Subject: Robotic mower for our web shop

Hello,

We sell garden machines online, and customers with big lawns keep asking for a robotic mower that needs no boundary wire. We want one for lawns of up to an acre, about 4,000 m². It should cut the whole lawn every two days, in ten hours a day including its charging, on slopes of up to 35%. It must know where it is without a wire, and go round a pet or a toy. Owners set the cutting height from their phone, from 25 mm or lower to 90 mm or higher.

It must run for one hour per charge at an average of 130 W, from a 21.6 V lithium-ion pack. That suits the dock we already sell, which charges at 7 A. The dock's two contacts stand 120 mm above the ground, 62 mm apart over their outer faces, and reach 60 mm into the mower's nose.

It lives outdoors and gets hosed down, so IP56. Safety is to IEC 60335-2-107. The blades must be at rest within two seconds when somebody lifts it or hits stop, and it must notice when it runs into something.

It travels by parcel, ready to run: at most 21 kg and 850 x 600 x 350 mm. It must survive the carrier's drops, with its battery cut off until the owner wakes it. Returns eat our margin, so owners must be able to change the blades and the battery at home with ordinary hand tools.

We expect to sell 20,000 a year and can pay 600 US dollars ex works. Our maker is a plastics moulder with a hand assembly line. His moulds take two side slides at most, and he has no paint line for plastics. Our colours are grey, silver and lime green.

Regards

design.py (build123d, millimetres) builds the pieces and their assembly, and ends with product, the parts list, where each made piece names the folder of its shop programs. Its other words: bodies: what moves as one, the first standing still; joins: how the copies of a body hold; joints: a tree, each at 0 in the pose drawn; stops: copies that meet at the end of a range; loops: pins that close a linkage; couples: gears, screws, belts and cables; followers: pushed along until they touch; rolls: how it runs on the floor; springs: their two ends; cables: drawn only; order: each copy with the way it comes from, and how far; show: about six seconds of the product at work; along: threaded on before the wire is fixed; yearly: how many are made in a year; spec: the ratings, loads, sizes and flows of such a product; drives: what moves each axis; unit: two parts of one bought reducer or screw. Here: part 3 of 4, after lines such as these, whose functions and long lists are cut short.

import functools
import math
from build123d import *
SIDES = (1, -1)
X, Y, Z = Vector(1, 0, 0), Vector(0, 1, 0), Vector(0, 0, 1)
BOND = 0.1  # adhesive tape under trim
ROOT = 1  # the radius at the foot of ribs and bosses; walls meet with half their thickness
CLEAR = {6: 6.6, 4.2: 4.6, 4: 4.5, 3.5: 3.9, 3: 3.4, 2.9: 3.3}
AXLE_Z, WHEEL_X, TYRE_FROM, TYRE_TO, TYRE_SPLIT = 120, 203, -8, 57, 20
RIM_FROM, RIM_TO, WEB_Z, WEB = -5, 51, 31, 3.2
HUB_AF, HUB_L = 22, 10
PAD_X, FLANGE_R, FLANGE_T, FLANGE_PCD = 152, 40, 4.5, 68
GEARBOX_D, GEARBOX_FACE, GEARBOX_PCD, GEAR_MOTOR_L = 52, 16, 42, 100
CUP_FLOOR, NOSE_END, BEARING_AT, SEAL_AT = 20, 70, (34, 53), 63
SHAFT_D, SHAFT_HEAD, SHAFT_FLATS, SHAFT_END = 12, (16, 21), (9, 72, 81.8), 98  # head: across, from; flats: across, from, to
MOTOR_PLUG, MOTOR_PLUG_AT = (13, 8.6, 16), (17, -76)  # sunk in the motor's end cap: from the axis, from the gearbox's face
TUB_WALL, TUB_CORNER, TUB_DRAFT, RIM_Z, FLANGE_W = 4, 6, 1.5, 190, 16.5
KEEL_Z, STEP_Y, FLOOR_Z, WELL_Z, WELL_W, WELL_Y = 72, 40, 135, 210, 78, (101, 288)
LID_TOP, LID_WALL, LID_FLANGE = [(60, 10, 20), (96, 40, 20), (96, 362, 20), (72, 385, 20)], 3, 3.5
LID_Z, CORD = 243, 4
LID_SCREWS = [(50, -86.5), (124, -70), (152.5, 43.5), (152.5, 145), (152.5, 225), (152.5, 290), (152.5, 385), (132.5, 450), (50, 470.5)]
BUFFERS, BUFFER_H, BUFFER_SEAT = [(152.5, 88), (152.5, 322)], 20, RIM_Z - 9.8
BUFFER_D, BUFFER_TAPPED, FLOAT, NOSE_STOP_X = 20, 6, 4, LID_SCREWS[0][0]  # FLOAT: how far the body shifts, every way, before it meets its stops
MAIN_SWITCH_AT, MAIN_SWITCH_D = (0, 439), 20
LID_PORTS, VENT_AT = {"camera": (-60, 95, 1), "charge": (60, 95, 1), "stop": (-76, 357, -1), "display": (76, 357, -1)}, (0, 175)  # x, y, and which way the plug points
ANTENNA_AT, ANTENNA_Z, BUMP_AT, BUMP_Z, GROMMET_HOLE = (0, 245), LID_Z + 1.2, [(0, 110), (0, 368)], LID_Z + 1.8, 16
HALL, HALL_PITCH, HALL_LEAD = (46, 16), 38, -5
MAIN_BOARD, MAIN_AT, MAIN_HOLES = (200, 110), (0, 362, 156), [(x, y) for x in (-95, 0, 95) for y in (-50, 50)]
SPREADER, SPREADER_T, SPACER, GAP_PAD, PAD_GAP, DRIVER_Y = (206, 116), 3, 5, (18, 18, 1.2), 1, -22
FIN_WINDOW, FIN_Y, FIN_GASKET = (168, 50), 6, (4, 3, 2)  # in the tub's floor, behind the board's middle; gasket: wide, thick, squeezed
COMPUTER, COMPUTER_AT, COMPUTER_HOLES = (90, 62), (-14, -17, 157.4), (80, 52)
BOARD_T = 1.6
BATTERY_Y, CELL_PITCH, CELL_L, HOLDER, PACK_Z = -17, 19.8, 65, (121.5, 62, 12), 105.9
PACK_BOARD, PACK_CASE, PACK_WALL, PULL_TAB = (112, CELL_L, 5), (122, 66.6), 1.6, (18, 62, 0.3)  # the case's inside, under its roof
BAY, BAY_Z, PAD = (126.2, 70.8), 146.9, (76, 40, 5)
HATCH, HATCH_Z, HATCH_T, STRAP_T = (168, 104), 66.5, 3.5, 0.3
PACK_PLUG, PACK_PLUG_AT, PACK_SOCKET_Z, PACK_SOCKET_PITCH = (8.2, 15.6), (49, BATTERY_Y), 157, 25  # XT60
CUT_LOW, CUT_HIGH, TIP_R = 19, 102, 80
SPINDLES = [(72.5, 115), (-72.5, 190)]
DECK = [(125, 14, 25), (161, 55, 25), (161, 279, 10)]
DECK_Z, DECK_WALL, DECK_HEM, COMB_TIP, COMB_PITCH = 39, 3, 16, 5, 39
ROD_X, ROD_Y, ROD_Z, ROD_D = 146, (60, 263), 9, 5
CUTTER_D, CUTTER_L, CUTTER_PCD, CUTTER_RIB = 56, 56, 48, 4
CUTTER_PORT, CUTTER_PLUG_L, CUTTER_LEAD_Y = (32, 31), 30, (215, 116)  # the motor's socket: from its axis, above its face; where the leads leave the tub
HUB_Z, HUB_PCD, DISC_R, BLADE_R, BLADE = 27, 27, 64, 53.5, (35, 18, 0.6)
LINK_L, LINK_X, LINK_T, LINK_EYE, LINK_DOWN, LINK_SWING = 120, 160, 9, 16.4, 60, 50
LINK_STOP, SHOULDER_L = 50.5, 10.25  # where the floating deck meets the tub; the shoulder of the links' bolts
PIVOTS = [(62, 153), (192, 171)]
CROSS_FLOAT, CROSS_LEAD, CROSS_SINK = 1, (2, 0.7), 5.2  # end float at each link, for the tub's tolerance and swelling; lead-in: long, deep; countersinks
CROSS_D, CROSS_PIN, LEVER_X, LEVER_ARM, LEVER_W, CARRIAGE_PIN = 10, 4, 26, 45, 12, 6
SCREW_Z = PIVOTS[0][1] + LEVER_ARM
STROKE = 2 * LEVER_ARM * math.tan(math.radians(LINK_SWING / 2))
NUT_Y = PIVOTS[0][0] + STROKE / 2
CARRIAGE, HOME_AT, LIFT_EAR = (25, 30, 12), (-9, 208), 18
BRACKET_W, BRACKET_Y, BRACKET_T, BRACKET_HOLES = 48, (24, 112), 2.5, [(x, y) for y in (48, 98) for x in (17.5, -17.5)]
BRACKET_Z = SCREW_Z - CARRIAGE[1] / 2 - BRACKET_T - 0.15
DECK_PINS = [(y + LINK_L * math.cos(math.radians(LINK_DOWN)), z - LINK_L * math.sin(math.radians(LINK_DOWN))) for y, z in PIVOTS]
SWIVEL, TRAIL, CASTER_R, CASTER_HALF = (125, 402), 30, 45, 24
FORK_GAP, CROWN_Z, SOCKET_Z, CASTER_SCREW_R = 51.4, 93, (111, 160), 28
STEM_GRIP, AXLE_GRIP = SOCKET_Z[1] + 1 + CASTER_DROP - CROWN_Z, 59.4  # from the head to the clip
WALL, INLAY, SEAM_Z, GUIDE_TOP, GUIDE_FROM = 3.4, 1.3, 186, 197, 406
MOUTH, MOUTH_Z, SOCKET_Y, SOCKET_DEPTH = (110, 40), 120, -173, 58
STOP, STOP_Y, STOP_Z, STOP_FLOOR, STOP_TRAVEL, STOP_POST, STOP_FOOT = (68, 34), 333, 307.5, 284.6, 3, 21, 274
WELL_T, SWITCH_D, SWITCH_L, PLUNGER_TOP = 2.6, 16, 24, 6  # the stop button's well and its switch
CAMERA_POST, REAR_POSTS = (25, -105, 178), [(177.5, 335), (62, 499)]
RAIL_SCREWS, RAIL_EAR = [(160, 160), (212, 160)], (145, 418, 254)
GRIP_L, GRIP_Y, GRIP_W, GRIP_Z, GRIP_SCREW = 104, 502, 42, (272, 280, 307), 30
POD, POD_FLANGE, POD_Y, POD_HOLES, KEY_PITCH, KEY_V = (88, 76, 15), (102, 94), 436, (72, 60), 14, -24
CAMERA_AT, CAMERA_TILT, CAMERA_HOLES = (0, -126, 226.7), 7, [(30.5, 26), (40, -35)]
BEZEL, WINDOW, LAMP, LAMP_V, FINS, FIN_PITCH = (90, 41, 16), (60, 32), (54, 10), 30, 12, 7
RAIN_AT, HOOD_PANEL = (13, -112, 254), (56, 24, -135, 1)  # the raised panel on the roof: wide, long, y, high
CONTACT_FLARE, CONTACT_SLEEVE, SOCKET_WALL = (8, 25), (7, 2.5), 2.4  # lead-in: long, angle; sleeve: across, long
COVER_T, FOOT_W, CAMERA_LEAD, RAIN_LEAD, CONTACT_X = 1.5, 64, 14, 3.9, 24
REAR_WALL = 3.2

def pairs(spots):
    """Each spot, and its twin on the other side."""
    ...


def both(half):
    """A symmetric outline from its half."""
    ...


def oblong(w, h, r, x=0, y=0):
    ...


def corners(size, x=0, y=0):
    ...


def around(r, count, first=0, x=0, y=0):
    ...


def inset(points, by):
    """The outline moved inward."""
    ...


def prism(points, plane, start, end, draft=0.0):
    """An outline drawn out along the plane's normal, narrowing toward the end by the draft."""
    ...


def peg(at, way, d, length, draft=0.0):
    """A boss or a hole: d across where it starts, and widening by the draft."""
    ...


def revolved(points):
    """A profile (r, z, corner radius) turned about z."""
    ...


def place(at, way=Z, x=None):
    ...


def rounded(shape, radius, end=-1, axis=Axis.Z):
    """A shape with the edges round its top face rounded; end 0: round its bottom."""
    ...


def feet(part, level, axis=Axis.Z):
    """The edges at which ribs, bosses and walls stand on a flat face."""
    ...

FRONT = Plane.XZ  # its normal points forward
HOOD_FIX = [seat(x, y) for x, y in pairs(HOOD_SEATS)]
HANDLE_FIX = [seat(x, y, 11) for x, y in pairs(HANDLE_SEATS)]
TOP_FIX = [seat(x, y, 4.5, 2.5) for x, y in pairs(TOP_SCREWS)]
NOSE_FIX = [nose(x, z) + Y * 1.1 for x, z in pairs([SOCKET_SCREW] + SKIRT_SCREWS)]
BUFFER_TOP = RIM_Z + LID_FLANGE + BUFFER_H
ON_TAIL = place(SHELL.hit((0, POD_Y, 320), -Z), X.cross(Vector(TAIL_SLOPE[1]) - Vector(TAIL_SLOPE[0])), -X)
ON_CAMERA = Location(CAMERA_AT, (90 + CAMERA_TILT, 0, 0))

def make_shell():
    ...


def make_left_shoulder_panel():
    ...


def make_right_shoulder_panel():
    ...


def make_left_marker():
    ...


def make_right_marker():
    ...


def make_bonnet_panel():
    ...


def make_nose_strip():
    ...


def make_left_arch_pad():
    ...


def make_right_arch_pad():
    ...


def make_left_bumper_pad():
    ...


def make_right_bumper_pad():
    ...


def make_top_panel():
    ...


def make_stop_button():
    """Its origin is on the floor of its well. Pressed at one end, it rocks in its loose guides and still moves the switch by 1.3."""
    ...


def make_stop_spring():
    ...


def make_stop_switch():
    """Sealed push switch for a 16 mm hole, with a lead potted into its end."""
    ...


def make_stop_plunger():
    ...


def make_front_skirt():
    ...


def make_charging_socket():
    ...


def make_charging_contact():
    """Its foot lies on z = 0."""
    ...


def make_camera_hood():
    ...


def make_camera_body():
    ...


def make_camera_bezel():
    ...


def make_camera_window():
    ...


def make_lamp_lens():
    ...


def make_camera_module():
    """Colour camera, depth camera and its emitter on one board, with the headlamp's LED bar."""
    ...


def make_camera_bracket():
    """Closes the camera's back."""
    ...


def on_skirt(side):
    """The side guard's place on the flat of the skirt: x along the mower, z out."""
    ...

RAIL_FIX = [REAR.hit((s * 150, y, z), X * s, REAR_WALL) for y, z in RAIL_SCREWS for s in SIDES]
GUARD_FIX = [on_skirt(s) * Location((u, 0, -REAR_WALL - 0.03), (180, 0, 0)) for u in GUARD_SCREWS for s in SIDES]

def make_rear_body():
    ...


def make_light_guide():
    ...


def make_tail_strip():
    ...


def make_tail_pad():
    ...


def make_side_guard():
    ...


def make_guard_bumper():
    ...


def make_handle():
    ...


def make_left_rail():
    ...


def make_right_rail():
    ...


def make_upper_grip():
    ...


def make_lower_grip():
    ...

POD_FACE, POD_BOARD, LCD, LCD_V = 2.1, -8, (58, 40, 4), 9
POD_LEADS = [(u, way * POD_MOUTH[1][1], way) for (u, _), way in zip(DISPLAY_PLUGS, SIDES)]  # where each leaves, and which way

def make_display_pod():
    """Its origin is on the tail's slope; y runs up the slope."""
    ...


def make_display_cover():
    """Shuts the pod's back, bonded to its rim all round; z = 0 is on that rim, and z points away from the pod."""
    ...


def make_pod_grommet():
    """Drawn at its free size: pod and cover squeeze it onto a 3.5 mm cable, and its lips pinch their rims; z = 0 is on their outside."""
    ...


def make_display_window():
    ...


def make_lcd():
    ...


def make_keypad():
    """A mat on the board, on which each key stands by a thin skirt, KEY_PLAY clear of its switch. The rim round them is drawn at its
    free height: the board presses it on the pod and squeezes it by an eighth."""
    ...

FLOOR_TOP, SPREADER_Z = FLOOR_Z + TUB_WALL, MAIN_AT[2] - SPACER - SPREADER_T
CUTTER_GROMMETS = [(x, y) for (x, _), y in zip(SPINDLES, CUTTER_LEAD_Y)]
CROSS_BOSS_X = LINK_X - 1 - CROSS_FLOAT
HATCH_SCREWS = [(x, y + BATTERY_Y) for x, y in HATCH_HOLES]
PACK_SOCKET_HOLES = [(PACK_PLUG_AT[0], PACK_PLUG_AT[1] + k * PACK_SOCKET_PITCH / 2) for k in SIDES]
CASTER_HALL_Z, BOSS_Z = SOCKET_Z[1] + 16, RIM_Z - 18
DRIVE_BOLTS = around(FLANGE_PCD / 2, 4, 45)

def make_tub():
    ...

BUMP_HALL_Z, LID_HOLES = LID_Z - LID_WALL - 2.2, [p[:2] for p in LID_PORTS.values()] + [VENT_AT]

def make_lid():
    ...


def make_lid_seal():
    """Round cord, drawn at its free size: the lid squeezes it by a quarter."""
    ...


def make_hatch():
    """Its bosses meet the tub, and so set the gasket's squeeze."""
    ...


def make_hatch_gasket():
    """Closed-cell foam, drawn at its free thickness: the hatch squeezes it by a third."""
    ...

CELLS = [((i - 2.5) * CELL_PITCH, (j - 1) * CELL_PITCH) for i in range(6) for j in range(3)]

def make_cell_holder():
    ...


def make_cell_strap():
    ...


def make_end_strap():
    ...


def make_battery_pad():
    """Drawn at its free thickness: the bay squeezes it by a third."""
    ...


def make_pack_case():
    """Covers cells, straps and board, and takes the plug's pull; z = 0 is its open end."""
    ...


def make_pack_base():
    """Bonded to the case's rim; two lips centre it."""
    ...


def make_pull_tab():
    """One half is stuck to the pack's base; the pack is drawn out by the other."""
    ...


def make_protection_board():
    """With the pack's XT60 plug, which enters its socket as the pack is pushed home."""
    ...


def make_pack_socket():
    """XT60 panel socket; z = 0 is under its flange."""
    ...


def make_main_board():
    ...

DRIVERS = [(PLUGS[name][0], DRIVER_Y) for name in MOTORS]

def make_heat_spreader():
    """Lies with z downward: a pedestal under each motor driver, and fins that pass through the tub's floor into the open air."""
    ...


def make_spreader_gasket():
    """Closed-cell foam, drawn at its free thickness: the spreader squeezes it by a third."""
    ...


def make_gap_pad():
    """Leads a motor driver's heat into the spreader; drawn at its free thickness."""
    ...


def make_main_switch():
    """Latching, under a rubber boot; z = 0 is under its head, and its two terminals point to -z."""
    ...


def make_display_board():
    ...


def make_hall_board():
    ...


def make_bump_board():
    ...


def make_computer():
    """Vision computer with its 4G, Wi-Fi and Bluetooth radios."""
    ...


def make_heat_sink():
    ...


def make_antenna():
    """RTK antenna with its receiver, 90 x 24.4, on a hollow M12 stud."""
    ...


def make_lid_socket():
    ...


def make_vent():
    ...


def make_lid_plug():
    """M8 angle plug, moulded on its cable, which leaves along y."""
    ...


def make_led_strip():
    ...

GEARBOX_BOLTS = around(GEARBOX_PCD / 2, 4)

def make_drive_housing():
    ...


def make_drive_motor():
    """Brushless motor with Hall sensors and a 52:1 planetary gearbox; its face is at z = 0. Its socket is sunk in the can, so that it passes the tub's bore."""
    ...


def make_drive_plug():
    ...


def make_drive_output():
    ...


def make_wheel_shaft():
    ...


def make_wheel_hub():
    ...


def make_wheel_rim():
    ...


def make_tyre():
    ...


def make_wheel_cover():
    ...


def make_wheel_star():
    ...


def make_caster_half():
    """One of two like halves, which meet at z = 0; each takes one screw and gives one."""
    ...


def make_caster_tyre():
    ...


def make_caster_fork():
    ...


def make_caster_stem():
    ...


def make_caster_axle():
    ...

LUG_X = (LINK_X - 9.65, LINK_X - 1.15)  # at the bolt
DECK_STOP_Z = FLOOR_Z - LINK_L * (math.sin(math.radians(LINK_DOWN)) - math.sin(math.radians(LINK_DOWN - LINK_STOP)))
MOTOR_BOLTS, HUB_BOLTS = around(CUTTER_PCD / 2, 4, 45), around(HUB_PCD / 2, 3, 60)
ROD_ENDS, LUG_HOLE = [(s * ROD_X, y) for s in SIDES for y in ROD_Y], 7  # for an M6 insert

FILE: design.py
def deck_blank():
    under = DECK_Z - DECK_WALL
    teeth = [p for k in range(6) for x in [(k - 2.5) * COMB_PITCH] for p in ((x - COMB_PITCH / 2 + 2, COMB_TIP + 21), (x - 4.5, COMB_TIP, 2), (x + 4.5, COMB_TIP, 2), (x + COMB_PITCH / 2 - 2, COMB_TIP + 21))]
    comb = [(-170, DECK_HEM), (teeth[0][0] - 9, DECK_HEM), *teeth, (teeth[-1][0] + 9, DECK_HEM), (170, DECK_HEM), (170, 0), (-170, 0)][::-1]
    with BuildPart() as deck:
        add(prism(both(DECK), Plane.XY, DECK_Z, COMB_TIP - 1, -1.5))
        add(rounded(prism(inset(both(DECK), DECK_WALL), Plane.XY, under, 0, -1.5), DECK_WALL / 2), mode=Mode.SUBTRACT)
        add([prism(comb, Plane.XZ, 0, -24), prism(oblong(340, 280, 0, 0, 164), Plane.XY, 0, DECK_HEM)], mode=Mode.SUBTRACT)
        # a rib up each tooth of the comb
        add([prism(oblong(3, 3, 1, (k - 2.5) * COMB_PITCH, DECK[0][1] - 0.7), Plane.XY, COMB_TIP + 1, under - 2, 1) for k in range(6)])
        # cored lugs for the links, ribs, stops against the tub, sockets for the guard rods; holes for the motors, and for the key of the front buffers' screws
        for y, z in DECK_PINS:
            shape = [(y - 7.4, under + 1), (y + 7.4, under + 1), (y + 6.8, z + 7, 6.5), (y - 6.8, z + 7, 6.5)]
            web = [(y - 18, under + 1), (y + 18, under + 1), (y + 6, z + 1), (y - 6, z + 1)]
            root = LUG_X[1] - LUG_X[0] + 2 * (z - under - 1) * math.tan(math.radians(0.55))
            add([prism(shape, Plane.YZ, s * 145, s * 165) & prism(oblong(root, 60, 0, s * sum(LUG_X) / 2, y), Plane.XY, under + 1, z + 10, 0.55) for s in SIDES])
            add([prism(web, Plane.YZ, s * 145, s * 165) & prism(oblong(3, 60, 0, s * sum(LUG_X) / 2, y), Plane.XY, under + 1, z + 10, 0.55) for s in SIDES])
        add([prism(oblong(w, h, 1, x, y), Plane.XY, DECK_Z - 1, DECK_Z + 7, 1) for w, h, x, y in ((290, 2.6, 0, 62), (290, 2.6, 0, 248), (2.6, 186, 0, 155), (2.6, 186, 130, 155), (2.6, 186, -130, 155))])
        add([prism(oblong(3.2, 30, 1, s * 130, 155), Plane.XY, DECK_Z - 1, DECK_STOP_Z, 1) for s in SIDES])
        add([peg((x, y, ROD_Z + 12), Z, 11, under + 1 - ROD_Z - 12, 1) for x, y in ROD_ENDS])
        fillet(feet(deck, DECK_Z) + feet(deck, under), ROOT)
        add([prism(oblong(3.6, 9.6, 1.5, s * sum(LUG_X) / 2, y), Plane.XY, under - 1, z - 6, 0.7) for y, z in DECK_PINS for s in SIDES], mode=Mode.SUBTRACT)
        add([*(peg((x, y, under), -Z, ROD_D + 0.05, under - ROD_Z, 0.55) for x, y in ROD_ENDS), *(peg((x, y, under), Z, 9, DECK_WALL) for x, y in pairs(BUFFERS[:1])),
             *(peg((x + u, y + v, under), Z, d, DECK_WALL) for x, y in SPINDLES for (u, v), d in [((0, 0), 37)] + [(p, CLEAR[4]) for p in MOTOR_BOLTS])], mode=Mode.SUBTRACT)
    return deck.part


def lug_holes(side):
    return [peg((side * (LUG_X[0] - 1), y, z), X * side, LUG_HOLE, 30) for y, z in DECK_PINS]


def make_deck():
    with BuildPart() as deck:
        add(deck_blank())
        add([hole for s in SIDES for hole in lug_holes(s)], mode=Mode.SUBTRACT)
    return deck.part


ROD_BEND, ROD_LEG = 10, DECK_Z - DECK_WALL - ROD_Z


def make_guard_rod():
    span = ROD_Y[1] - ROD_Y[0]
    with BuildPart() as rod:
        with BuildLine(Plane.YZ):
            FilletPolyline((0, ROD_LEG), (0, 0), (span, 0), (span, ROD_LEG), radius=ROD_BEND)
        with BuildSketch(Plane.XY.offset(ROD_LEG)):
            Circle(ROD_D / 2)
        sweep()
    return rod.part


HUB_TOP, HUB_PILOT, SET_SCREW_Z, CUTTER_COLLAR = 11.5, (14, 3.2), 8, 12  # the pilot centres the disc: across, long


def make_cutter_motor():
    """Brushless, with Hall sensors and two sealed bearings, in a ribbed aluminium case that the open air cools. Its face is at z = 0, its socket looks along y."""
    r, (out, high) = CUTTER_D / 2, CUTTER_PORT
    with BuildPart() as motor:
        add(revolved([(CUTTER_COLLAR / 2 + 0.03, 0), (r, 0), (r, CUTTER_L, 4), (0, CUTTER_L), (0, 30), (CUTTER_COLLAR / 2 + 0.03, 30)]))
        add([Rot(0, 0, 90 + 18 * k) * prism(oblong(2 * CUTTER_RIB, 2, 0, r), Plane.XY, 2, CUTTER_L - 6) for k in range(2, 19)])
        add([peg((0, r - 2, high), Y, 16, out - r + 2), peg((0, out, high), Y, 12, 8)])
        add([peg((x, y, 0), Z, 4, 8) for x, y in MOTOR_BOLTS], mode=Mode.SUBTRACT)
    return motor.part


def make_cutter_plug():
    """Straight M12 plug, moulded on the lead that hangs out of the tub; it passes the grommet's hole."""
    return revolved([(6, 0), (7.5, 0), (7.5, 11), (6.5, 11), (6.5, 20), (4, CUTTER_PLUG_L), (0, CUTTER_PLUG_L), (0, 8), (6, 8)])


SHAFT_TIP = HUB_Z - DECK_Z - HUB_PILOT[1] + 0.5


def make_cutter_shaft():
    """A screw in its tapped end clamps the hub against its shoulder; the set screw on its flat keys the hub."""
    r, shoulder = 3.99, HUB_Z + HUB_TOP - DECK_Z
    with BuildPart() as shaft:
        add(revolved([(2, SHAFT_TIP), (r - 0.4, SHAFT_TIP), (r, SHAFT_TIP + 0.4), (r, shoulder), (CUTTER_COLLAR / 2, shoulder), (CUTTER_COLLAR / 2, 29.95), (0, 29.95), (0, SHAFT_TIP + 8), (2, SHAFT_TIP + 8)]))
        add(prism(oblong(2, 8, 0, 4.5), Plane.XY, SHAFT_TIP + 7, -1), mode=Mode.SUBTRACT)
    return shaft.part


def hub_profile():
    """The pilot and the disc's seat; the flange and the boss."""
    r, low = HUB_PILOT[0] / 2, -HUB_PILOT[1]
    return [(r - 0.5, low), (r, low + 0.5), (r, 0), (17.5, 0), (18, 0.5)], [(18, 4), (17.5, 4.5), (10, 4.5), (10, HUB_TOP - 0.5), (9.5, HUB_TOP)]


def make_cutter_hub():
    seat_, boss = hub_profile()
    with BuildPart() as hub:
        add(revolved([(4, -HUB_PILOT[1]), *seat_, *boss, (4.5, HUB_TOP), (4, HUB_TOP - 0.5)]))
        add([*(peg((x, y, 0), Z, 4, 4.5) for x, y in HUB_BOLTS), peg((0, 0, SET_SCREW_Z), X, 4, 11)], mode=Mode.SUBTRACT)  # M4
    return hub.part


BLADES, BLADE_SHOULDER, BLADE_RELIEF = around(BLADE_R, 3), (6, 1.2), (3.1, 1.1)  # of the screw: across, long
DISC_Z = CUT_LOW + BLADE_SHOULDER[1] - 0.2


def make_cutter_disc():
    """Its origin is on the ground under the spindle."""
    line = lambda up: [(HUB_PILOT[0] / 2 + 0.15 - up / 30, HUB_Z - 3 + up), (21, HUB_Z - 3 + up, 6), (40, DISC_Z + up, 6), (DISC_R, DISC_Z + up)]
    with BuildPart() as disc:
        add(revolved(line(0) + line(3)[::-1]))
        # bosses for M4 inserts, which the blade screws' shoulders seat on
        add([peg((x, y, DISC_Z + 2), Z, 10, 6, -1) for x, y in BLADES])
        add([*(peg((x, y, HUB_Z - 3), Z, CLEAR[4], 3, -1) for x, y in HUB_BOLTS), *(peg((x, y, DISC_Z), Z, 5, 8) for x, y in BLADES)], mode=Mode.SUBTRACT)
    return disc.part


BLADE_EYE, BLADE_BEVEL = 9, 20


def make_blade():
    """Its origin is in its eye; both long edges are ground."""
    long, wide, t = BLADE
    run = t / math.tan(math.radians(BLADE_BEVEL))
    with BuildPart() as blade:
        with BuildSketch():
            with Locations((long / 2 - BLADE_EYE, 0)):
                RectangleRounded(long, wide, 1)
            Circle(BLADE_SHOULDER[0] / 2 + 0.15, mode=Mode.SUBTRACT)
        extrude(amount=t)
        add(prism(both([(wide / 2, 0), (wide / 2 - run, t)]), Plane.YZ, -long, long), mode=Mode.INTERSECT)
    return blade.part


def blade_screw_profile(shank):
    d, high = BLADE_SHOULDER
    return [(0, -10.5), (shank / 2 - 0.4, -10.5), (shank / 2, -10.1), (shank / 2, -high), (d / 2, -high), (d / 2, 0), (4.5, 0), (4.5, 2.2), (4, 2.7), (0, 2.7)]


def make_blade_screw():
    with BuildPart() as screw:
        add(revolved(blade_screw_profile(4)))
        add([prism(around(3 / math.sqrt(3), 6), Plane.XY, 0.7, 3), ring(BLADE_RELIEF[0], 5, BLADE_RELIEF[1], -BLADE_SHOULDER[1] - BLADE_RELIEF[1])], mode=Mode.SUBTRACT)
    return screw.part


# ---------------------------------------------------------------- lift
LINK_BORE = CROSS_D + 0.15


def link_blank(bore_d):
    """From its pivot along x; its middle plane is z = 0."""
    half, r = LINK_T / 2, LINK_EYE / 2
    with BuildPart() as link:
        for way in SIDES:
            add(prism(oblong(LINK_L + LINK_EYE, LINK_EYE, r - 0.2, LINK_L / 2), Plane.XY, 0, way * half, 1))
        eyes = [peg((x, 0, 0), Z * way, LINK_EYE - 0.6, LINK_T, -1) for x in (0, LINK_L) for way in SIDES]
        add([prism(oblong(LINK_L - 10, LINK_EYE - 5.4, 1, LINK_L / 2), Plane.XY, way * 1.3, way * half, -2).cut(*eyes) for way in SIDES], mode=Mode.SUBTRACT)
        add([peg((0, 0, -half), Z, bore_d, LINK_T), peg((LINK_L, 0, -half), Z, 10, LINK_T)], mode=Mode.SUBTRACT)
    return link.part


def make_drive_link():
    with BuildPart() as link:
        add(link_blank(LINK_BORE))
        add(peg((0, -12, 0), Y, CROSS_PIN, 24), mode=Mode.SUBTRACT)
    return link.part


def make_idler_link():
    return link_blank(10)


CROSS_L, LEVER_HUB, LEVER_EYE = 2 * (LINK_X + LINK_T) + 4, 14, 18.4
LINK_WAY = Y.rotate(Axis.X, -LINK_DOWN)
LEVER_LEAD = math.degrees(math.asin((LEVER_W + CARRIAGE_PIN) / 2 / math.hypot(LEVER_ARM, STROKE / 2)))  # the levers lie ahead of the carriage's pins
LEVER_WAY = Z.rotate(Axis.X, LEVER_LEAD - LINK_SWING / 2)


def cross_holes():
    """Where each pin passes through the cross shaft, and along which way. The levers' pins lie along the levers, in the shaft's neutral plane."""
    return [(s * (LINK_X + LINK_T / 2), X.cross(LINK_WAY)) for s in SIDES] + [(s * (LEVER_X + LEVER_HUB - 4.5), LEVER_WAY) for s in SIDES]


def make_cross_shaft():
    """Its ends are coned and its holes countersunk, so that the O-rings pass them unhurt."""
    r, end, (long, deep) = CROSS_D / 2, CROSS_L / 2, CROSS_LEAD
    with BuildPart() as shaft:
        add(Rot(0, 90, 0) * revolved([(0, -end), (r - deep, -end), (r, long - end), (r, end - long), (r - deep, end), (0, end)]))
        add([peg(X * x - way * 6, way, CROSS_PIN, 12) for x, way in cross_holes()], mode=Mode.SUBTRACT)
        add([peg(X * x + way * (k * (r - 1)), way * k, CROSS_SINK - 2, 2, 45) for x, way in cross_holes() for k in SIDES], mode=Mode.SUBTRACT)
    return shaft.part

def lever_blank():
    """From the cross shaft along x. The deck's weight holds it against the carriage's pin; over a bump it lifts off."""
    with BuildPart() as lever:
        half = [(-10, 11, 9.5), (LEVER_ARM - 12, LEVER_W / 2, 30), (LEVER_ARM + 10, LEVER_W / 2, 3)]
        add(prism([(x, -y, r) for x, y, r in half] + half[::-1], Plane.XY, 0, 4.4, 1))
        add(peg((0, 0, 4), Z, LEVER_EYE, LEVER_HUB - 4, -1))
        add(peg((0, 0, 0), Z, CROSS_D + 0.42, LEVER_HUB, -0.55), mode=Mode.SUBTRACT)
    return lever.part


def make_lift_lever():
    with BuildPart() as lever:
        add(lever_blank())
        add(peg((-12, 0, LEVER_HUB - 4.5), X, CROSS_PIN, 24), mode=Mode.SUBTRACT)
    return lever.part


BRACKET_TOP, LIFT_BOLTS, LIFT_SLOT = SCREW_Z + 17, pairs([(LIFT_EAR, 0)]), 12.2


def bracket_holes():
    """In the front and the rear upright: x, z, diameter."""
    return [(0, SCREW_Z, 8), (*HOME_AT, 5.2)], [(x, SCREW_Z + z, CLEAR[3]) for x, z in LIFT_BOLTS]


def make_lift_bracket():
    (front, rear), t = BRACKET_Y, BRACKET_T
    channel = [(front, BRACKET_Z, 2 * t), (rear, BRACKET_Z, 2 * t), (rear, BRACKET_TOP), (rear - t, BRACKET_TOP), (rear - t, BRACKET_Z + t, t), (front + t, BRACKET_Z + t, t), (front + t, BRACKET_TOP), (front, BRACKET_TOP)]
    with BuildPart() as bracket:
        add(prism(channel, Plane.YZ, -BRACKET_W / 2, BRACKET_W / 2))
        add(prism(oblong(LIFT_SLOT, 40, 6, 0, SCREW_Z + 20 - LIFT_SLOT / 2), FRONT, 3 - rear, -3 - rear), mode=Mode.SUBTRACT)
        add([*(peg((x, y - 3, z), Y, d, 6) for y, holes in zip(BRACKET_Y, bracket_holes()) for x, z, d in holes), *(peg((x, y, BRACKET_Z), Z, CLEAR[4.2], t) for x, y in BRACKET_HOLES)], mode=Mode.SUBTRACT)
    return bracket.part


NUT_BOLTS = [(0, 8), (0, -8)]


def make_lift_carriage():
    """Its origin is on the screw's axis, which is z here."""
    wide, high, long = CARRIAGE
    with BuildPart() as carriage:
        Box(wide, high, long)
        Hole(5.2)
        with Locations(*NUT_BOLTS):
            Hole(CLEAR[3] / 2)
        add(peg((-wide, 0, 0), X, CARRIAGE_PIN, 2 * wide), mode=Mode.SUBTRACT)
    return carriage.part


def make_lift_motor():
    """Gear motor, 30:1, with a pulse counter and a thrust bearing; its face is at z = 0."""
    with BuildPart() as motor:
        add(revolved([(0, -74), (13, -74), (13, -32), (14, -32), (14, 0), (6, 0), (6, 2), (4.03, 2), (4.03, -10), (0, -10)]))
        add([prism(oblong(14, 12, 4, x - math.copysign(3, x)), Plane.XY, -2.5, 0) for x, _ in LIFT_BOLTS])
        add([peg((x, y, 0), -Z, CLEAR[3], 3) for x, y in LIFT_BOLTS], mode=Mode.SUBTRACT)
    return motor.part


def make_lift_screw():
    """Tr8 x 2, with a journal at its end."""
    end = BRACKET_Y[1] - BRACKET_Y[0] + 3
    step = end - BRACKET_T - 4.2
    with BuildPart() as screw:
        add(revolved([(0, -9.95), (4, -9.95), (4, step), (2.98, step), (2.98, end), (0, end)]))
    return screw.part


def make_lift_nut():
    with BuildPart() as nut:
        add(revolved([(4.02, -11.5), (5.1, -11.5), (5.1, 0), (11, 0), (11, 3.5), (4.02, 3.5)]))
        add([peg((x, y, 0), Z, 3, 4) for x, y in NUT_BOLTS], mode=Mode.SUBTRACT)
    return nut.part


# ---------------------------------------------------------------- standard parts
def ring(bore_d, outside, high, low=0.0):
    return revolved([(bore_d / 2, low), (outside / 2, low), (outside / 2, low + high), (bore_d / 2, low + high)])


def tapping(d, length):
    head, high = {4.2: (8, 3.4), 3.5: (6.6, 2.9), 2.9: (5.5, 2.4)}[d]
    with BuildPart() as screw:
        add(revolved([(0, -length), (0.1 * d, -length), (d / 2, 0.8 * d - length), (d / 2, 0), (head / 2, 0), (head / 2, high, high / 2), (0, high)]))
        add([prism(oblong(a * d, b * d, 0), Plane.XY, high / 2, high) for a, b in ((1, 0.22), (0.22, 1))], mode=Mode.SUBTRACT)
    return screw.part


def socket_screw(d, length, button=False):
    head, high, key = (7.6, 2.2, 2.5) if button else {3: (5.5, 3, 2.5), 4: (7, 4, 3), 6: (10, 6, 5)}[d]
    with BuildPart() as screw:
        add(revolved([(0, -length), (d / 2 - 0.4, -length), (d / 2, 0.4 - length), (d / 2, 0), (head / 2, 0), (head / 2, high, 1.8 if button else 0.3), (0, high)]))
        add(prism(around(key / math.sqrt(3), 6), Plane.XY, high * 0.45, high), mode=Mode.SUBTRACT)
    return screw.part


def nut(d, across, high, collar=0.0):
    with BuildPart() as part:
        with BuildSketch():
            RegularPolygon(across / 2, 6, major_radius=False)
        extrude(amount=high)
        if collar:
            add(peg((0, 0, high), Z, across * 0.94, collar, -18))
        Hole(d / 2)
    return part.part


def make_stem_seal_cap():
    """Stretched over the top of a caster's socket, it keeps what creeps up the stem out of the tub.."""
    return revolved([(7.4, -8), (8.7, -8), (8.7, 13.4, 2), (0, 13.4), (0, 12.2), (7.55, 12.2, 0.8), (7.55, 0), (7.3, -0.5)])


def flanged_bush(bore_d, length):
    outside, flange = bore_d + 2, {6: 12, 8: 15, 10: 18}[bore_d]
    return revolved([(bore_d / 2 + 0.03, 1 - length), (outside / 2 - 0.3, 1 - length), (outside / 2, 1.8 - length), (outside / 2, 0), (flange / 2, 0), (flange / 2, 1), (bore_d / 2 + 0.03, 1)])


def open_ring(bore_d, outside, high, gap):
    return ring(bore_d, outside, high).cut(prism(oblong(outside, gap, 0, outside / 2), Plane.XY, 0, high))


def make_grommet():
    """Drawn at its free size: the hole, which passes the cable's plug, squeezes it by a tenth onto a 5 mm cable, and its lip presses on the roof."""
    r = GROMMET_HOLE / 2
    return revolved([(2.5, -5), (r - 0.4, -5), (r + 1, -3.8), (r + 1, -3), (r + 0.65, -3), (r + 0.65, -0.4), (r + 2.5, -0.4), (r + 2.5, 2, 1), (2.5, 2)])


def make_cover_grommet():
    """Grips the camera's cable and the two leads of the rain electrodes."""
    with BuildPart() as grommet:
        add(revolved([(2, -3.5), (8, -3.5, 1), (8, -COVER_T), (6.45, -COVER_T), (6.45, 0), (8, 0), (8, 2, 1), (2, 2)]))
        add([peg((s * RAIN_LEAD, 0, -4), Z, 1.2, 7) for s in SIDES], mode=Mode.SUBTRACT)
    return grommet.part


def make_cable_tie():
    with BuildPart() as tie:
        add([ring(5, 7, 2.5), prism(oblong(4.4, 4.4, 0.5, 5), Plane.XY, 0, 3.5)])
    return tie.part


def make_ring_terminal():
    """Its barrel points along y."""
    with BuildPart() as terminal:
        add([peg((0, 0, 0), Z, 8, 0.8), prism(oblong(3.6, 9, 0, 0, 4.5), Plane.XY, 0, 0.8), peg((0, 6, 2.3), Y, 4.4, 8)])
        Hole(2.15)
    return terminal.part


def make_spring_pin():
    """As fitted, with its slit nearly shut."""
    return open_ring(2.4, CROSS_PIN + 0.08, 16, 0.3)


def make_shaft_seal():
    return revolved([(6, 0.5), (7, 0), (11, 0), (11, 7), (9.6, 7), (9.6, 1.8), (8, 1.8), (8, 5.6), (6, 5.6)])


def make_shoulder_screw():
    with BuildPart() as screw:
        add(revolved([(0, -SHOULDER_L - 11), (2.6, -SHOULDER_L - 11), (3, -SHOULDER_L - 10.6), (3, -SHOULDER_L), (3.99, -SHOULDER_L), (3.99, 0), (6.5, 0), (6.5, 5.5, 0.5), (0, 5.5)]))
        add(prism(around(4 / math.sqrt(3), 6), Plane.XY, 2.2, 6), mode=Mode.SUBTRACT)
    return screw.part


def make_buffer():
    r = BUFFER_D / 2
    return revolved([(3, 0), (r, 0), (r, 2), (r - 1, BUFFER_H / 2, 20), (r, BUFFER_H - 2), (r, BUFFER_H), (3, BUFFER_H), (3, BUFFER_H + 18), (0, BUFFER_H + 18), (0, BUFFER_TAPPED), (3, BUFFER_TAPPED)])


def make_set_screw():
    with BuildPart() as screw:
        add(revolved([(0, -6), (1.5, -6), (2, -5.5), (2, 0), (0, 0)]))
        add(prism(around(2 / math.sqrt(3), 6), Plane.XY, -2.3, 0), mode=Mode.SUBTRACT)
    return screw.part


def dowel(d, length):
    return revolved([(0, 0), (0.4 * d, 0), (d / 2, 0.1 * d), (d / 2, length - 0.1 * d), (0.4 * d, length), (0, length)])


# ---------------------------------------------------------------- places
AT_WHEEL = [place((s * WHEEL_X, 0, AXLE_Z), X * s, Y) for s in SIDES]
AT_DRIVE = [place((s * PAD_X, 0, AXLE_Z), X * s, Y) for s in SIDES]
AT_FORK = [Pos(x, y) for x, y in pairs([SWIVEL])]
AT_CASTER = [at * place((0, TRAIL, CASTER_R), X, Y) for at in AT_FORK]
AT_SPINDLE = [Pos(x, y) for x, y in SPINDLES]
AT_MOTOR = [at * Pos(0, 0, GEARBOX_FACE) * Rot(0, 0, 90 - 90 * s) for at, s in zip(AT_DRIVE, SIDES)]  # the sockets look up
AT_CUTTER = [Pos(x, y, DECK_Z) * Rot(0, 0, 90 - 90 * s) for (x, y), s in zip(SPINDLES, SIDES)]  # the sockets look along the wells
AT_HALL = [place((x, y, CASTER_HALL_Z + BOARD_T), -Z, Y) for x, y in pairs([SWIVEL])]
AT_BUMP = [place((x, y, BUMP_HALL_Z - BOARD_T), Z, X) for x, y in BUMP_AT]
PACK_FOOT, MAIN_SWITCH_Z = PACK_Z - HOLDER[1] / 2, FLOOR_Z - 1.2
ON_PACK, ON_MAIN, ON_COMPUTER, ON_STOP = place((0, BATTERY_Y, PACK_Z), Y, X), Pos(MAIN_AT), Pos(COMPUTER_AT), Pos(0, STOP_Y, STOP_FLOOR)
ON_LIFT, ON_CARRIAGE, ON_GRIP = place((0, BRACKET_Y[1], SCREW_Z), -Y, X), place((0, NUT_Y, SCREW_Z), Y, X), Pos(0, GRIP_Y, GRIP_Z[1])
OVER, SOCKET_BACK, LID_FACE = Rot(0, 180, 0), SOCKET_Y + SOCKET_DEPTH, RIM_Z + LID_FLANGE
HOME_L, HOME_FACE = 30, NUT_Y - STROKE - CARRIAGE[2] / 2 - 1
TAIL_LAMP = (0, 499, SEAM_Z + BOND)
AT_PORT = {name: place((x, y, ANTENNA_Z), Z, X * way) for name, (x, y, way) in LID_PORTS.items()}
AT_TERMINAL = [place((s * CONTACT_X, SOCKET_BACK + CONTACT_SLEEVE[1], MOUTH_Z), Y, -X) for s in SIDES]


def up(z, x=0, y=0):
    return Pos(x, y, z)


def down(z, x=0, y=0):
    return Pos(x, y, z) * OVER


def across(side, x, y, z, way=1):
    """On one flank, with z pointing out, or in."""
    return place((side * x, y, z), X * (side * way), Y)


if __name__ == "__main__":
    tap42, tap35, tap29 = (functools.cache(functools.partial(tapping, d)) for d in (4.2, 3.5, 2.9))
    cap, button = functools.cache(socket_screw), socket_screw(4, 8, True)
    lock4, insert6, e_clip, bush8, grommet = nut(4, 7, 3.2, 1.8), ring(6, 7, 8, -8), open_ring(7, 14, 0.9, 5.8), flanged_bush(8, 10), make_grommet()
    cell = revolved([(0, 0), (9.2, 0), (9.2, 63.8), (3.3, 63.8), (3.3, CELL_L), (0, CELL_L)])
    housing, drive_motor, drive_output, wheel_shaft, shaft_seal = make_drive_housing(), make_drive_motor(), make_drive_output(), make_wheel_shaft(), make_shaft_seal()
    hub, rim, tyre, cover, wheel_star = make_wheel_hub(), make_wheel_rim(), make_tyre(), make_wheel_cover(), make_wheel_star()
    fork, stem, stem_cap, axle, half, caster_tyre = make_caster_fork(), make_caster_stem(), make_stem_seal_cap(), make_caster_axle(), make_caster_half(), make_caster_tyre()
    cutter_motor, cutter_shaft, cutter_hub, disc, blade, blade_screw = make_cutter_motor(), make_cutter_shaft(), make_cutter_hub(), make_cutter_disc(), make_blade(), make_blade_screw()
    rod, drive_link, idler_link, lever, pivot_screw = make_guard_rod(), make_drive_link(), make_idler_link(), make_lift_lever(), make_shoulder_screw()
    holder, strap, end_strap, pad, hall_board, buffer = make_cell_holder(), make_cell_strap(), make_end_strap(), make_battery_pad(), make_hall_board(), make_buffer()
    guard, guard_bumper, contact, spring, set_screw = make_side_guard(), make_guard_bumper(), make_charging_contact(), make_stop_spring(), make_set_screw()
    spring_pin, tie, terminal, lid_socket, lid_plug = make_spring_pin(), make_cable_tie(), make_ring_terminal(), make_lid_socket(), make_lid_plug()
    drive_plug, cutter_plug, gap_pad, bump_board, pod_grommet = make_drive_plug(), make_cutter_plug(), make_gap_pad(), make_bump_board(), make_pod_grommet()
    assembly = Compound(children=[
        Location() * make_tub(),  # Tub-1
        *[at * up(0, x, y) * ring(4, 5, 8, -8) for at in AT_DRIVE for x, y in DRIVE_BOLTS],  # Drive insert
        *[across(s, LINK_X - 1, *PIVOTS[1]) * insert6 for s in SIDES],  # Pivot insert
        *[up(WELL_Z, x, y) * grommet for x, y in CUTTER_GROMMETS],  # Tub grommet
        *[up(WELL_Z + 2, x, y) * tie for x, y in CUTTER_GROMMETS],  # Cable tie
        down(MAIN_SWITCH_Z, *MAIN_SWITCH_AT) * make_main_switch(),  # Main switch-1
        down(FLOOR_Z + 0.15, *MAIN_SWITCH_AT) * ring(MAIN_SWITCH_D + 0.2, 26, 1.5),  # Main switch seal-1
        up(FLOOR_TOP, *MAIN_SWITCH_AT) * nut(MAIN_SWITCH_D, 24, 4),  # Main switch nut-1
        # drive units
        *[at * housing for at in AT_DRIVE],  # Drive housing
        *[at * drive_motor for at in AT_MOTOR],  # Drive motor
        *[at * place((0, *MOTOR_PLUG_AT), Y, X) * drive_plug for at in AT_MOTOR],  # Drive plug
        *[at * up(GEARBOX_FACE) * drive_output for at in AT_DRIVE],  # Drive output
        *[at * up(CUP_FLOOR + 1, x, y) * cap(3, 10) for at in AT_DRIVE for x, y in GEARBOX_BOLTS],  # Gearbox screw
        *[at * up(CUP_FLOOR, x, y) * ring(3.1, 7.5, 1) for at in AT_DRIVE for x, y in GEARBOX_BOLTS],  # Gearbox screw seal
        *[at * up(FLANGE_T, x, y) * cap(4, 12) for at in AT_DRIVE for x, y in DRIVE_BOLTS],  # Flange screw
        *[at * up(0.8) * Solid.make_torus(GEARBOX_D / 2 + 2, 1) for at in AT_DRIVE],  # Flange seal
        *[at * wheel_shaft for at in AT_DRIVE],  # Wheel shaft
        *[at * up(z) * ring(SHAFT_D, 17.1, 8) for at in AT_DRIVE for z in BEARING_AT],  # Wheel bearing inner
        *[at * up(z) * ring(17.2, 28, 8) for at in AT_DRIVE for z in BEARING_AT],  # Wheel bearing outer
        *[at * up(BEARING_AT[0] + 8) * ring(SHAFT_D + 0.1, 16, BEARING_AT[1] - BEARING_AT[0] - 8) for at in AT_DRIVE],  # Bearing sleeve
        *[at * up(BEARING_AT[1] + 8) * open_ring(11.5, 15.7, 1, 2) for at in AT_DRIVE],  # Shaft circlip
        *[at * up(BEARING_AT[0] - 1.2) * open_ring(23.6, 29.4, 1.2, 6) for at in AT_DRIVE],  # Bore circlip
        *[at * up(SEAL_AT) * shaft_seal for at in AT_DRIVE],  # Shaft seal
        # drive wheels
        *[at * up(WEB_Z - HUB_L) * hub for at in AT_WHEEL],  # Wheel hub
        *[at * rim for at in AT_WHEEL],  # Wheel rim
        *[at * tyre for at in AT_WHEEL],  # Tyre
        *[at * up(WEB_Z + WEB) * ring(8.4, 16, 1.6) for at in AT_WHEEL],  # Wheel washer
        *[at * up(WEB_Z + WEB + 1.6) * nut(8, 13, 6.8, 2.4) for at in AT_WHEEL],  # Wheel nut
        *[at * cover for at in AT_WHEEL],  # Wheel cover
        *[at * wheel_star for at in AT_WHEEL],  # Wheel star
        # casters
        *[at * spot * bush8 for at in AT_FORK for spot in (down(SOCKET_Z[0]), up(SOCKET_Z[1]))],  # Swivel bush
        *[at * fork for at in AT_FORK],  # Caster fork
        *[at * down(CROWN_Z) * stem for at in AT_FORK],  # Caster stem
        *[at * place((0, 0, CROWN_Z + STEM_GRIP), Z, X * s) * e_clip for at, s in zip(AT_FORK, SIDES)],  # Stem clip
        *[at * up(CROWN_Z + STEM_GRIP + 3.5) * peg((0, 0, 0), Z, 6, 2) for at in AT_FORK],  # Stem magnet
        *[up(SOCKET_Z[1], x, y) * stem_cap for x, y in pairs([SWIVEL])],  # Stem seal cap
        *[at * turn * half for at in AT_CASTER for turn in (Location(), OVER)],  # Caster half
        *[at * caster_tyre for at in AT_CASTER],  # Caster tyre
        *[at * turn * up(3, CASTER_SCREW_R) * tap35(19) for at in AT_CASTER for turn in (Location(), OVER)],  # Caster screw
        *[at * turn * up(CASTER_HALF - 7) * ring(8, 12.5, 7) for at in AT_CASTER for turn in (Location(), OVER)],  # Caster bearing inner
        *[at * turn * up(CASTER_HALF - 7) * ring(12.6, 22, 7) for at in AT_CASTER for turn in (Location(), OVER)],  # Caster bearing outer
        *[at * up(7 - CASTER_HALF) * ring(8.1, 12, 2 * CASTER_HALF - 14) for at in AT_CASTER],  # Caster sleeve
        *[at * turn * up(CASTER_HALF) * ring(8.1, 12, 1.5) for at in AT_CASTER for turn in (Location(), OVER)],  # Caster shim
        *[at * up(AXLE_GRIP / 2) * axle for at in AT_CASTER],  # Caster axle
        *[at * down(-AXLE_GRIP / 2) * e_clip for at in AT_CASTER],  # Axle clip
        # lift
        *[across(s, CROSS_BOSS_X, *PIVOTS[0]) * flanged_bush(CROSS_D, 10) for s in SIDES],  # Cross bush
        *[across(s, CROSS_BOSS_X - 9.85, *PIVOTS[0]) * Solid.make_torus(CROSS_D / 2 + 0.5, 0.6) for s in SIDES],  # Cross shaft seal
        Pos(0, *PIVOTS[0]) * make_cross_shaft(),  # Cross shaft-1
        *[place((s * LEVER_X, *PIVOTS[0]), X * s, LEVER_WAY) * lever for s in SIDES],  # Lift lever
        *[place((s * (LINK_X + LINK_T / 2), *PIVOTS[0]), X, LINK_WAY) * drive_link for s in SIDES],  # Drive link
        *[place(Vector(x, *PIVOTS[0]) - way * 8, way) * spring_pin for x, way in cross_holes()],  # Cross pin
        *[place((s * (LINK_X + LINK_T / 2), *PIVOTS[1]), X, LINK_WAY) * idler_link for s in SIDES],  # Idler link
        *[across(s, LINK_X, *p, -1) * bush8 for p in DECK_PINS + PIVOTS[1:] for s in SIDES],  # Link bush
        *[across(s, x + SHOULDER_L, *p) * pivot_screw for x, p in [(LINK_X - 1, PIVOTS[1])] + [(LUG_X[1], p) for p in DECK_PINS] for s in SIDES],  # Pivot screw
        *[across(s, LUG_X[1], *p) * insert6 for p in DECK_PINS for s in SIDES],  # Lug insert
        Location() * make_lift_bracket(),  # Lift bracket-1
        *[up(BRACKET_Z + BRACKET_T, x, y) * tap42(16) for x, y in BRACKET_HOLES],  # Bracket screw
        ON_LIFT * make_lift_motor(),  # Lift motor-1
        ON_LIFT * make_lift_screw(),  # Lift screw-1
        ON_CARRIAGE * up(CARRIAGE[2] / 2) * make_lift_nut(),  # Lift nut-1
        ON_CARRIAGE * make_lift_carriage(),  # Lift carriage-1
        *[ON_CARRIAGE * down(-CARRIAGE[2] / 2, x, y) * cap(3, 16) for x, y in NUT_BOLTS],  # Carriage screw
        *[ON_CARRIAGE * place((s * (CARRIAGE[0] / 2 - 6.5), 0, 0), X * s) * dowel(CARRIAGE_PIN, 26) for s in SIDES],  # Carriage pin
        *[ON_LIFT * down(-2.5, x, y) * cap(3, 10) for x, y in LIFT_BOLTS],  # Lift motor screw
        *[ON_LIFT * up(BRACKET_T, x, y) * nut(3, 5.5, 2.4, 1.6) for x, y in LIFT_BOLTS],  # Lift motor nut
        place((0, BRACKET_Y[0] + BRACKET_T, SCREW_Z), Y) * flanged_bush(6, 5),  # Screw bush-1
        place((HOME_AT[0], HOME_FACE, HOME_AT[1]), -Y) * peg((0, 0, 0), Z, 5, HOME_L),  # Home sensor-1
        *[place((HOME_AT[0], y, HOME_AT[1]), way) * nut(5, 8, 2.5) for y, way in ((BRACKET_Y[0], -Y), (BRACKET_Y[0] + BRACKET_T, Y))],  # Sensor nut
        # deck
        Location() * make_deck(),  # Deck-1
        *[up(ROD_Z, s * ROD_X, ROD_Y[0]) * rod for s in SIDES],  # Guard rod
        *[at * cutter_motor for at in AT_CUTTER],  # Cutter motor
        *[at * place((0, *CUTTER_PORT), Y) * cutter_plug for at in AT_CUTTER],  # Cutter plug
        *[at * up(DECK_Z) * cutter_shaft for at in AT_SPINDLE],  # Cutter shaft
        *[at * down(DECK_Z - DECK_WALL, x, y) * button for at in AT_SPINDLE for x, y in MOTOR_BOLTS],  # Cutter motor screw
        *[at * up(HUB_Z) * cutter_hub for at in AT_SPINDLE],  # Cutter hub
        *[at * place((9.5, 0, HUB_Z + SET_SCREW_Z), X) * set_screw for at in AT_SPINDLE],  # Set screw
        *[at * down(HUB_Z - HUB_PILOT[1]) * ring(4.3, 12, 1) for at in AT_SPINDLE],  # Hub washer
        *[at * down(HUB_Z - HUB_PILOT[1] - 1) * button for at in AT_SPINDLE],  # Hub screw
        *[at * disc for at in AT_SPINDLE],  # Cutter disc
        *[at * down(HUB_Z - 3, x, y) * button for at in AT_SPINDLE for x, y in HUB_BOLTS],  # Disc screw
        *[at * place((x, y, CUT_LOW), Z, (x, y, 0)) * blade for at in AT_SPINDLE for x, y in BLADES],  # Blade
        *[at * down(DISC_Z - BLADE_SHOULDER[1], x, y) * blade_screw for at in AT_SPINDLE for x, y in BLADES],  # Blade screw
        *[at * down(DISC_Z, x, y) * ring(4, 5, 8, -8) for at in AT_SPINDLE for x, y in BLADES],  # Blade insert
        # boards, lid, battery
        ON_MAIN * make_main_board(),  # Main board-1
        *[ON_MAIN * up(BOARD_T, x, y) * tap35(19) for x, y in MAIN_HOLES],  # Main board screw
        *[ON_MAIN * down(0, x, y) * ring(4.3, 8, SPACER) for x, y in MAIN_HOLES],  # Board spacer
        *[ON_MAIN * up(-(PAD_GAP + GAP_PAD[2]) / 2, x, y) * gap_pad for x, y in DRIVERS],  # Gap pad
        up(SPREADER_Z - FIN_GASKET[2], 0, MAIN_AT[1] + FIN_Y) * make_spreader_gasket(),  # Spreader gasket-1
        ON_MAIN * down(-SPACER) * make_heat_spreader(),  # Heat spreader-1
        ON_COMPUTER * make_computer(),  # Computer-1
        ON_COMPUTER * up(BOARD_T + 4) * make_heat_sink(),  # Heat sink-1
        *[ON_COMPUTER * up(BOARD_T, x, y) * tap29(9.5) for x, y in corners(COMPUTER_HOLES)],  # Computer screw
        *[at * hall_board for at in AT_HALL],  # Hall board
        *[at * bump_board for at in AT_BUMP],  # Bump board
        *[at * down(0, k * HALL_PITCH / 2) * tap35(9.5) for at in AT_HALL + AT_BUMP for k in SIDES],  # Hall screw
        up(RIM_Z - 1.5) * make_lid_seal(),  # Lid seal-1
        Location() * make_lid(),  # Lid-1
        *[up(LID_FACE, x, y) * tap42(16) for x, y in pairs(LID_SCREWS)],  # Lid screw
        *[at * lid_socket for at in AT_PORT.values()],  # Lid socket
        *[at * lid_plug for at in AT_PORT.values()],  # Lid plug
        up(ANTENNA_Z, *VENT_AT) * make_vent(),  # Vent-1
        *[up(LID_Z - 0.15, x, y) * ring(10.2, 15, 1.5) for x, y in LID_HOLES],  # Socket seal
        *[down(LID_Z - LID_WALL, x, y) * nut(10, 16, 5) for x, y in LID_HOLES],  # Socket nut
        up(LID_Z - 0.15, *ANTENNA_AT) * ring(12.5, 26, 1.5),  # Antenna seal-1
        up(ANTENNA_Z, *ANTENNA_AT) * make_antenna(),  # Antenna-1
        down(LID_Z - LID_WALL, *ANTENNA_AT) * nut(12, 18, 6),  # Antenna nut-1
        *[ON_PACK * up(0, x, y) * (OVER if k // 3 % 2 else Location()) * up(-CELL_L / 2) * cell for k, (x, y) in enumerate(CELLS)],  # Cell
        *[ON_PACK * turn * up(-CELL_L / 2) * holder for turn in (Location(), OVER)],  # Cell holder
        *[ON_PACK * (down if k % 2 else up)((-1) ** k * CELL_L / 2, (k - 2) * CELL_PITCH) * strap for k in range(5)],  # Cell strap
        *[ON_PACK * down(-CELL_L / 2, s * 2.5 * CELL_PITCH) * end_strap for s in SIDES],  # End strap
        up(PACK_Z + HOLDER[1] / 2, 0, BATTERY_Y) * make_protection_board(),  # Protection board-1
        up(PACK_SOCKET_Z, *PACK_PLUG_AT) * make_pack_socket(),  # Pack socket-1
        *[up(PACK_SOCKET_Z + 2, x, y) * tap29(9.5) for x, y in PACK_SOCKET_HOLES],  # Pack socket screw
        up(PACK_FOOT, 0, BATTERY_Y) * make_pack_case(),  # Pack case-1
        up(PACK_FOOT, 0, BATTERY_Y) * make_pack_base(),  # Pack base-1
        down(PACK_FOOT - PACK_WALL, *PACK_PLUG_AT) * make_pull_tab(),  # Pull tab-1
        *[at * pad for at in (down(BAY_Z, 0, BATTERY_Y), up(HATCH_Z + HATCH_T, 0, BATTERY_Y))],  # Battery pad
        up(HATCH_Z + HATCH_T, 0, BATTERY_Y) * make_hatch_gasket(),  # Hatch gasket-1
        up(HATCH_Z, 0, BATTERY_Y) * make_hatch(),  # Hatch-1
        *[down(HATCH_Z, x, y) * tap42(16) for x, y in HATCH_SCREWS],  # Hatch screw
        # body
        *[up(LID_FACE, x, y) * buffer for x, y in pairs(BUFFERS)],  # Buffer
        *[down(BUFFER_SEAT - 1.6, x, y) * cap(6, 20) for x, y in pairs(BUFFERS)],  # Buffer screw
        *[down(BUFFER_SEAT, x, y) * ring(6.4, 12, 1.6) for x, y in pairs(BUFFERS)],  # Buffer washer
        *[down(BUFFER_TOP, x, y) * insert6 for x, y in pairs(BUFFERS)],  # Buffer insert
        Location() * make_shell(),  # Shell-1
        *[up(BUMP_Z, x, y) * peg((0, 0, 0), Z, 8, 3) for x, y in BUMP_AT],  # Bump magnet
        Location() * make_left_shoulder_panel(),  # Left shoulder panel-1
        Location() * make_right_shoulder_panel(),  # Right shoulder panel-1
        Location() * make_left_marker(),  # Left marker-1
        Location() * make_right_marker(),  # Right marker-1
        Location() * make_bonnet_panel(),  # Bonnet panel-1
        Location() * make_nose_strip(),  # Nose strip-1
        Location() * make_left_arch_pad(),  # Left arch pad-1
        Location() * make_right_arch_pad(),  # Right arch pad-1
        Location() * make_left_bumper_pad(),  # Left bumper pad-1
        Location() * make_right_bumper_pad(),  # Right bumper pad-1
        Location() * make_top_panel(),  # Top panel-1
        *[place(low, -Z) * tap29(13) for low, _ in TOP_FIX],  # Top panel screw
        ON_STOP * make_stop_button(),  # Stop button-1
        *[ON_STOP * up(0, s * STOP_POST) * spring for s in SIDES],  # Stop spring
        *[down(STOP_FOOT, s * STOP_POST, STOP_Y) * ring(4.3, 12, 1) for s in SIDES],  # Stop washer
        *[down(STOP_FOOT - 1, s * STOP_POST, STOP_Y) * tap35(13) for s in SIDES],  # Stop screw
        ON_STOP * make_stop_switch(),  # Stop switch-1
        ON_STOP * make_stop_plunger(),  # Stop plunger-1
        ON_STOP * down(-WELL_T) * nut(SWITCH_D, 19, 3),  # Switch nut-1
        Location() * make_front_skirt(),  # Front skirt-1
        Location() * make_charging_socket(),  # Charging socket-1
        *[place(p, -Y) * tap35(13) for p in NOSE_FIX],  # Nose screw
        *[place((s * CONTACT_X, SOCKET_BACK, MOUTH_Z), -Y, X * s) * contact for s in SIDES],  # Charging contact
        *[place((s * CONTACT_X, SOCKET_BACK - 0.6, MOUTH_Z), -Y) * cap(4, 10) for s in SIDES],  # Contact screw
        *[at * down(0) * ring(4.3, *CONTACT_SLEEVE) for at in AT_TERMINAL],  # Contact sleeve
        *[at * terminal for at in AT_TERMINAL],  # Ring terminal
        *[at * up(0.8) * lock4 for at in AT_TERMINAL],  # Contact nut
        Location() * make_camera_hood(),  # Camera hood-1
        *[place(low, -Z) * tap42(32) for low, _ in HOOD_FIX],  # Hood screw
        *[Pos(p) * dowel(4, 14) for p in pairs([RAIN_AT])],  # Rain electrode
        ON_CAMERA * make_camera_body(),  # Camera body-1

        ON_CAMERA * up(38 + BOND) * make_camera_bezel(),  # Camera bezel-1
        ON_CAMERA * up(36.5 + BOND) * make_camera_window(),  # Camera window-1
        ON_CAMERA * up(32.5 + BOND, 0, LAMP_V) * make_lamp_lens(),  # Lamp lens-1
        ON_CAMERA * up(20) * make_camera_module(),  # Camera module-1
        *[ON_CAMERA * down(20 - BOARD_T, s * 35) * cap(3, 8) for s in SIDES],  # Module screw
        Location() * make_camera_bracket(),  # Camera bracket-1
        *[ON_CAMERA * down(-COVER_T, x, y) * cap(3, 8) for x, y in pairs(CAMERA_HOLES)],  # Camera screw
        ON_CAMERA * up(0, 0, CAMERA_LEAD) * make_cover_grommet(),  # Camera grommet-1
        *[down(z - COVER_T, x, y) * tap42(16) for x, y, z in pairs([CAMERA_POST])],  # Camera foot screw
        ON_TAIL * make_display_pod(),  # Display pod-1
        ON_TAIL * up(POD_FACE - 1 + BOND, 0, LCD_V) * make_display_window(),  # Display window-1
        ON_TAIL * up(POD_BOARD - BOARD_T) * make_display_board(),  # Display board-1
        ON_TAIL * up(POD_BOARD, 0, LCD_V) * make_lcd(),  # LCD-1
        ON_TAIL * up(POD_BOARD) * make_keypad(),  # Keypad-1
        *[ON_TAIL * down(POD_BOARD - BOARD_T, x, y) * tap29(9.5) for x, y in corners(POD_HOLES)],  # Display screw
        ON_TAIL * down(-POD[2]) * make_display_cover(),  # Display cover-1
        *[ON_TAIL * place((u, v, -POD[2]), Y * way) * pod_grommet for u, v, way in POD_LEADS],  # Pod grommet
        Location() * make_rear_body(),  # Rear body-1
        *[down(SEAM_Z - REAR_WALL, x, y) * tap42(16) for x, y in pairs(REAR_POSTS)],  # Rear body screw
        Location() * make_light_guide(),  # Light guide-1
        Pos(TAIL_LAMP) * make_led_strip(),  # Tail lamp-1
        Location() * make_tail_strip(),  # Tail strip-1
        Location() * make_tail_pad(),  # Tail pad-1
        *[on_skirt(s) * guard for s in SIDES],  # Side guard
        *[on_skirt(s) * guard_bumper for s in SIDES],  # Guard bumper
        *[at * tap35(19) for at in GUARD_FIX],  # Guard screw
        Location() * make_handle(),  # Handle-1
        *[place(low, -Z) * tap42(45) for low, _ in HANDLE_FIX],  # Handle screw
        Location() * make_left_rail(),  # Left rail-1
        Location() * make_right_rail(),  # Right rail-1
        *[place(p, X * -math.copysign(1, p.X)) * tap35(13) for p in RAIL_FIX],  # Rail screw
        *[down(z - 3.3, x, y) * tap42(16) for x, y, z in pairs([RAIL_EAR])],  # Ear screw
        ON_GRIP * make_upper_grip(),  # Upper grip-1
        ON_GRIP * OVER * make_lower_grip(),  # Lower grip-1
        *[ON_GRIP * down(-3, s * GRIP_SCREW) * tap35(19) for s in SIDES],  # Grip screw
    ])


# ---------------------------------------------------------------- product
def each(name, count, first=1):
    return [f"{name}-{k}" for k in range(first, first + count)]


def of(k, *names):
    """The copies in the k-th of several like units; (name, n) where a unit has n of them."""
    return [copy for name in names for word, n in [name if isinstance(name, tuple) else (name, 1)] for copy in each(word, n, (k - 1) * n + 1)]


def put(copies, way, travel=40):
    return {"put": [copies] if isinstance(copies, str) else copies, "from": [round(c, 4) for c in Vector(way).normalized()], "travel": travel}


def group(name, base, *steps):
    return {"group": name, "steps": [{"put": [base] if isinstance(base, str) else base}, *steps]}


def by_side(name, count=2, travel=40, way=1):
    """Copies that alternate left and right, each put on from its own side."""
    return [put(each(name, count)[k::2], X * (s * way), travel) for k, s in enumerate(SIDES)]


def spot(at, *p):
    return [round(c, 2) for c in (at * Pos(*p)).position]


def hinge(name, on, at, axis, **more):
    return {"name": name, "type": "hinge", "on": on, "moves": name, "at": [round(c, 3) for c in at], "axis": list(axis), **more}


def lead(d, *corners_, bodies=("frame",), finish="black rubber"):
    """A cable through corner points, bent to a little over three diameters; bodies: those of its first points."""
    spots, through = [Vector(p) for p in corners_], []
    for k, p in enumerate(spots):
        a, b = ((spots[j + 1] - spots[j]).normalized() for j in (max(k - 1, 0), min(k, len(spots) - 2)))
        reach = 3.3 * d * math.tan(math.radians(a.get_angle(b)) / 2)
        for q, way in [(p - a * reach, a), (p + b * reach, b)] if reach > 0.5 else [(p, b)]:
            through.append([bodies[min(k, len(bodies) - 1)], [round(c, 2) for c in q], [round(c, 3) for c in way]])
    return {"d": d, "finish": finish, "through": through}
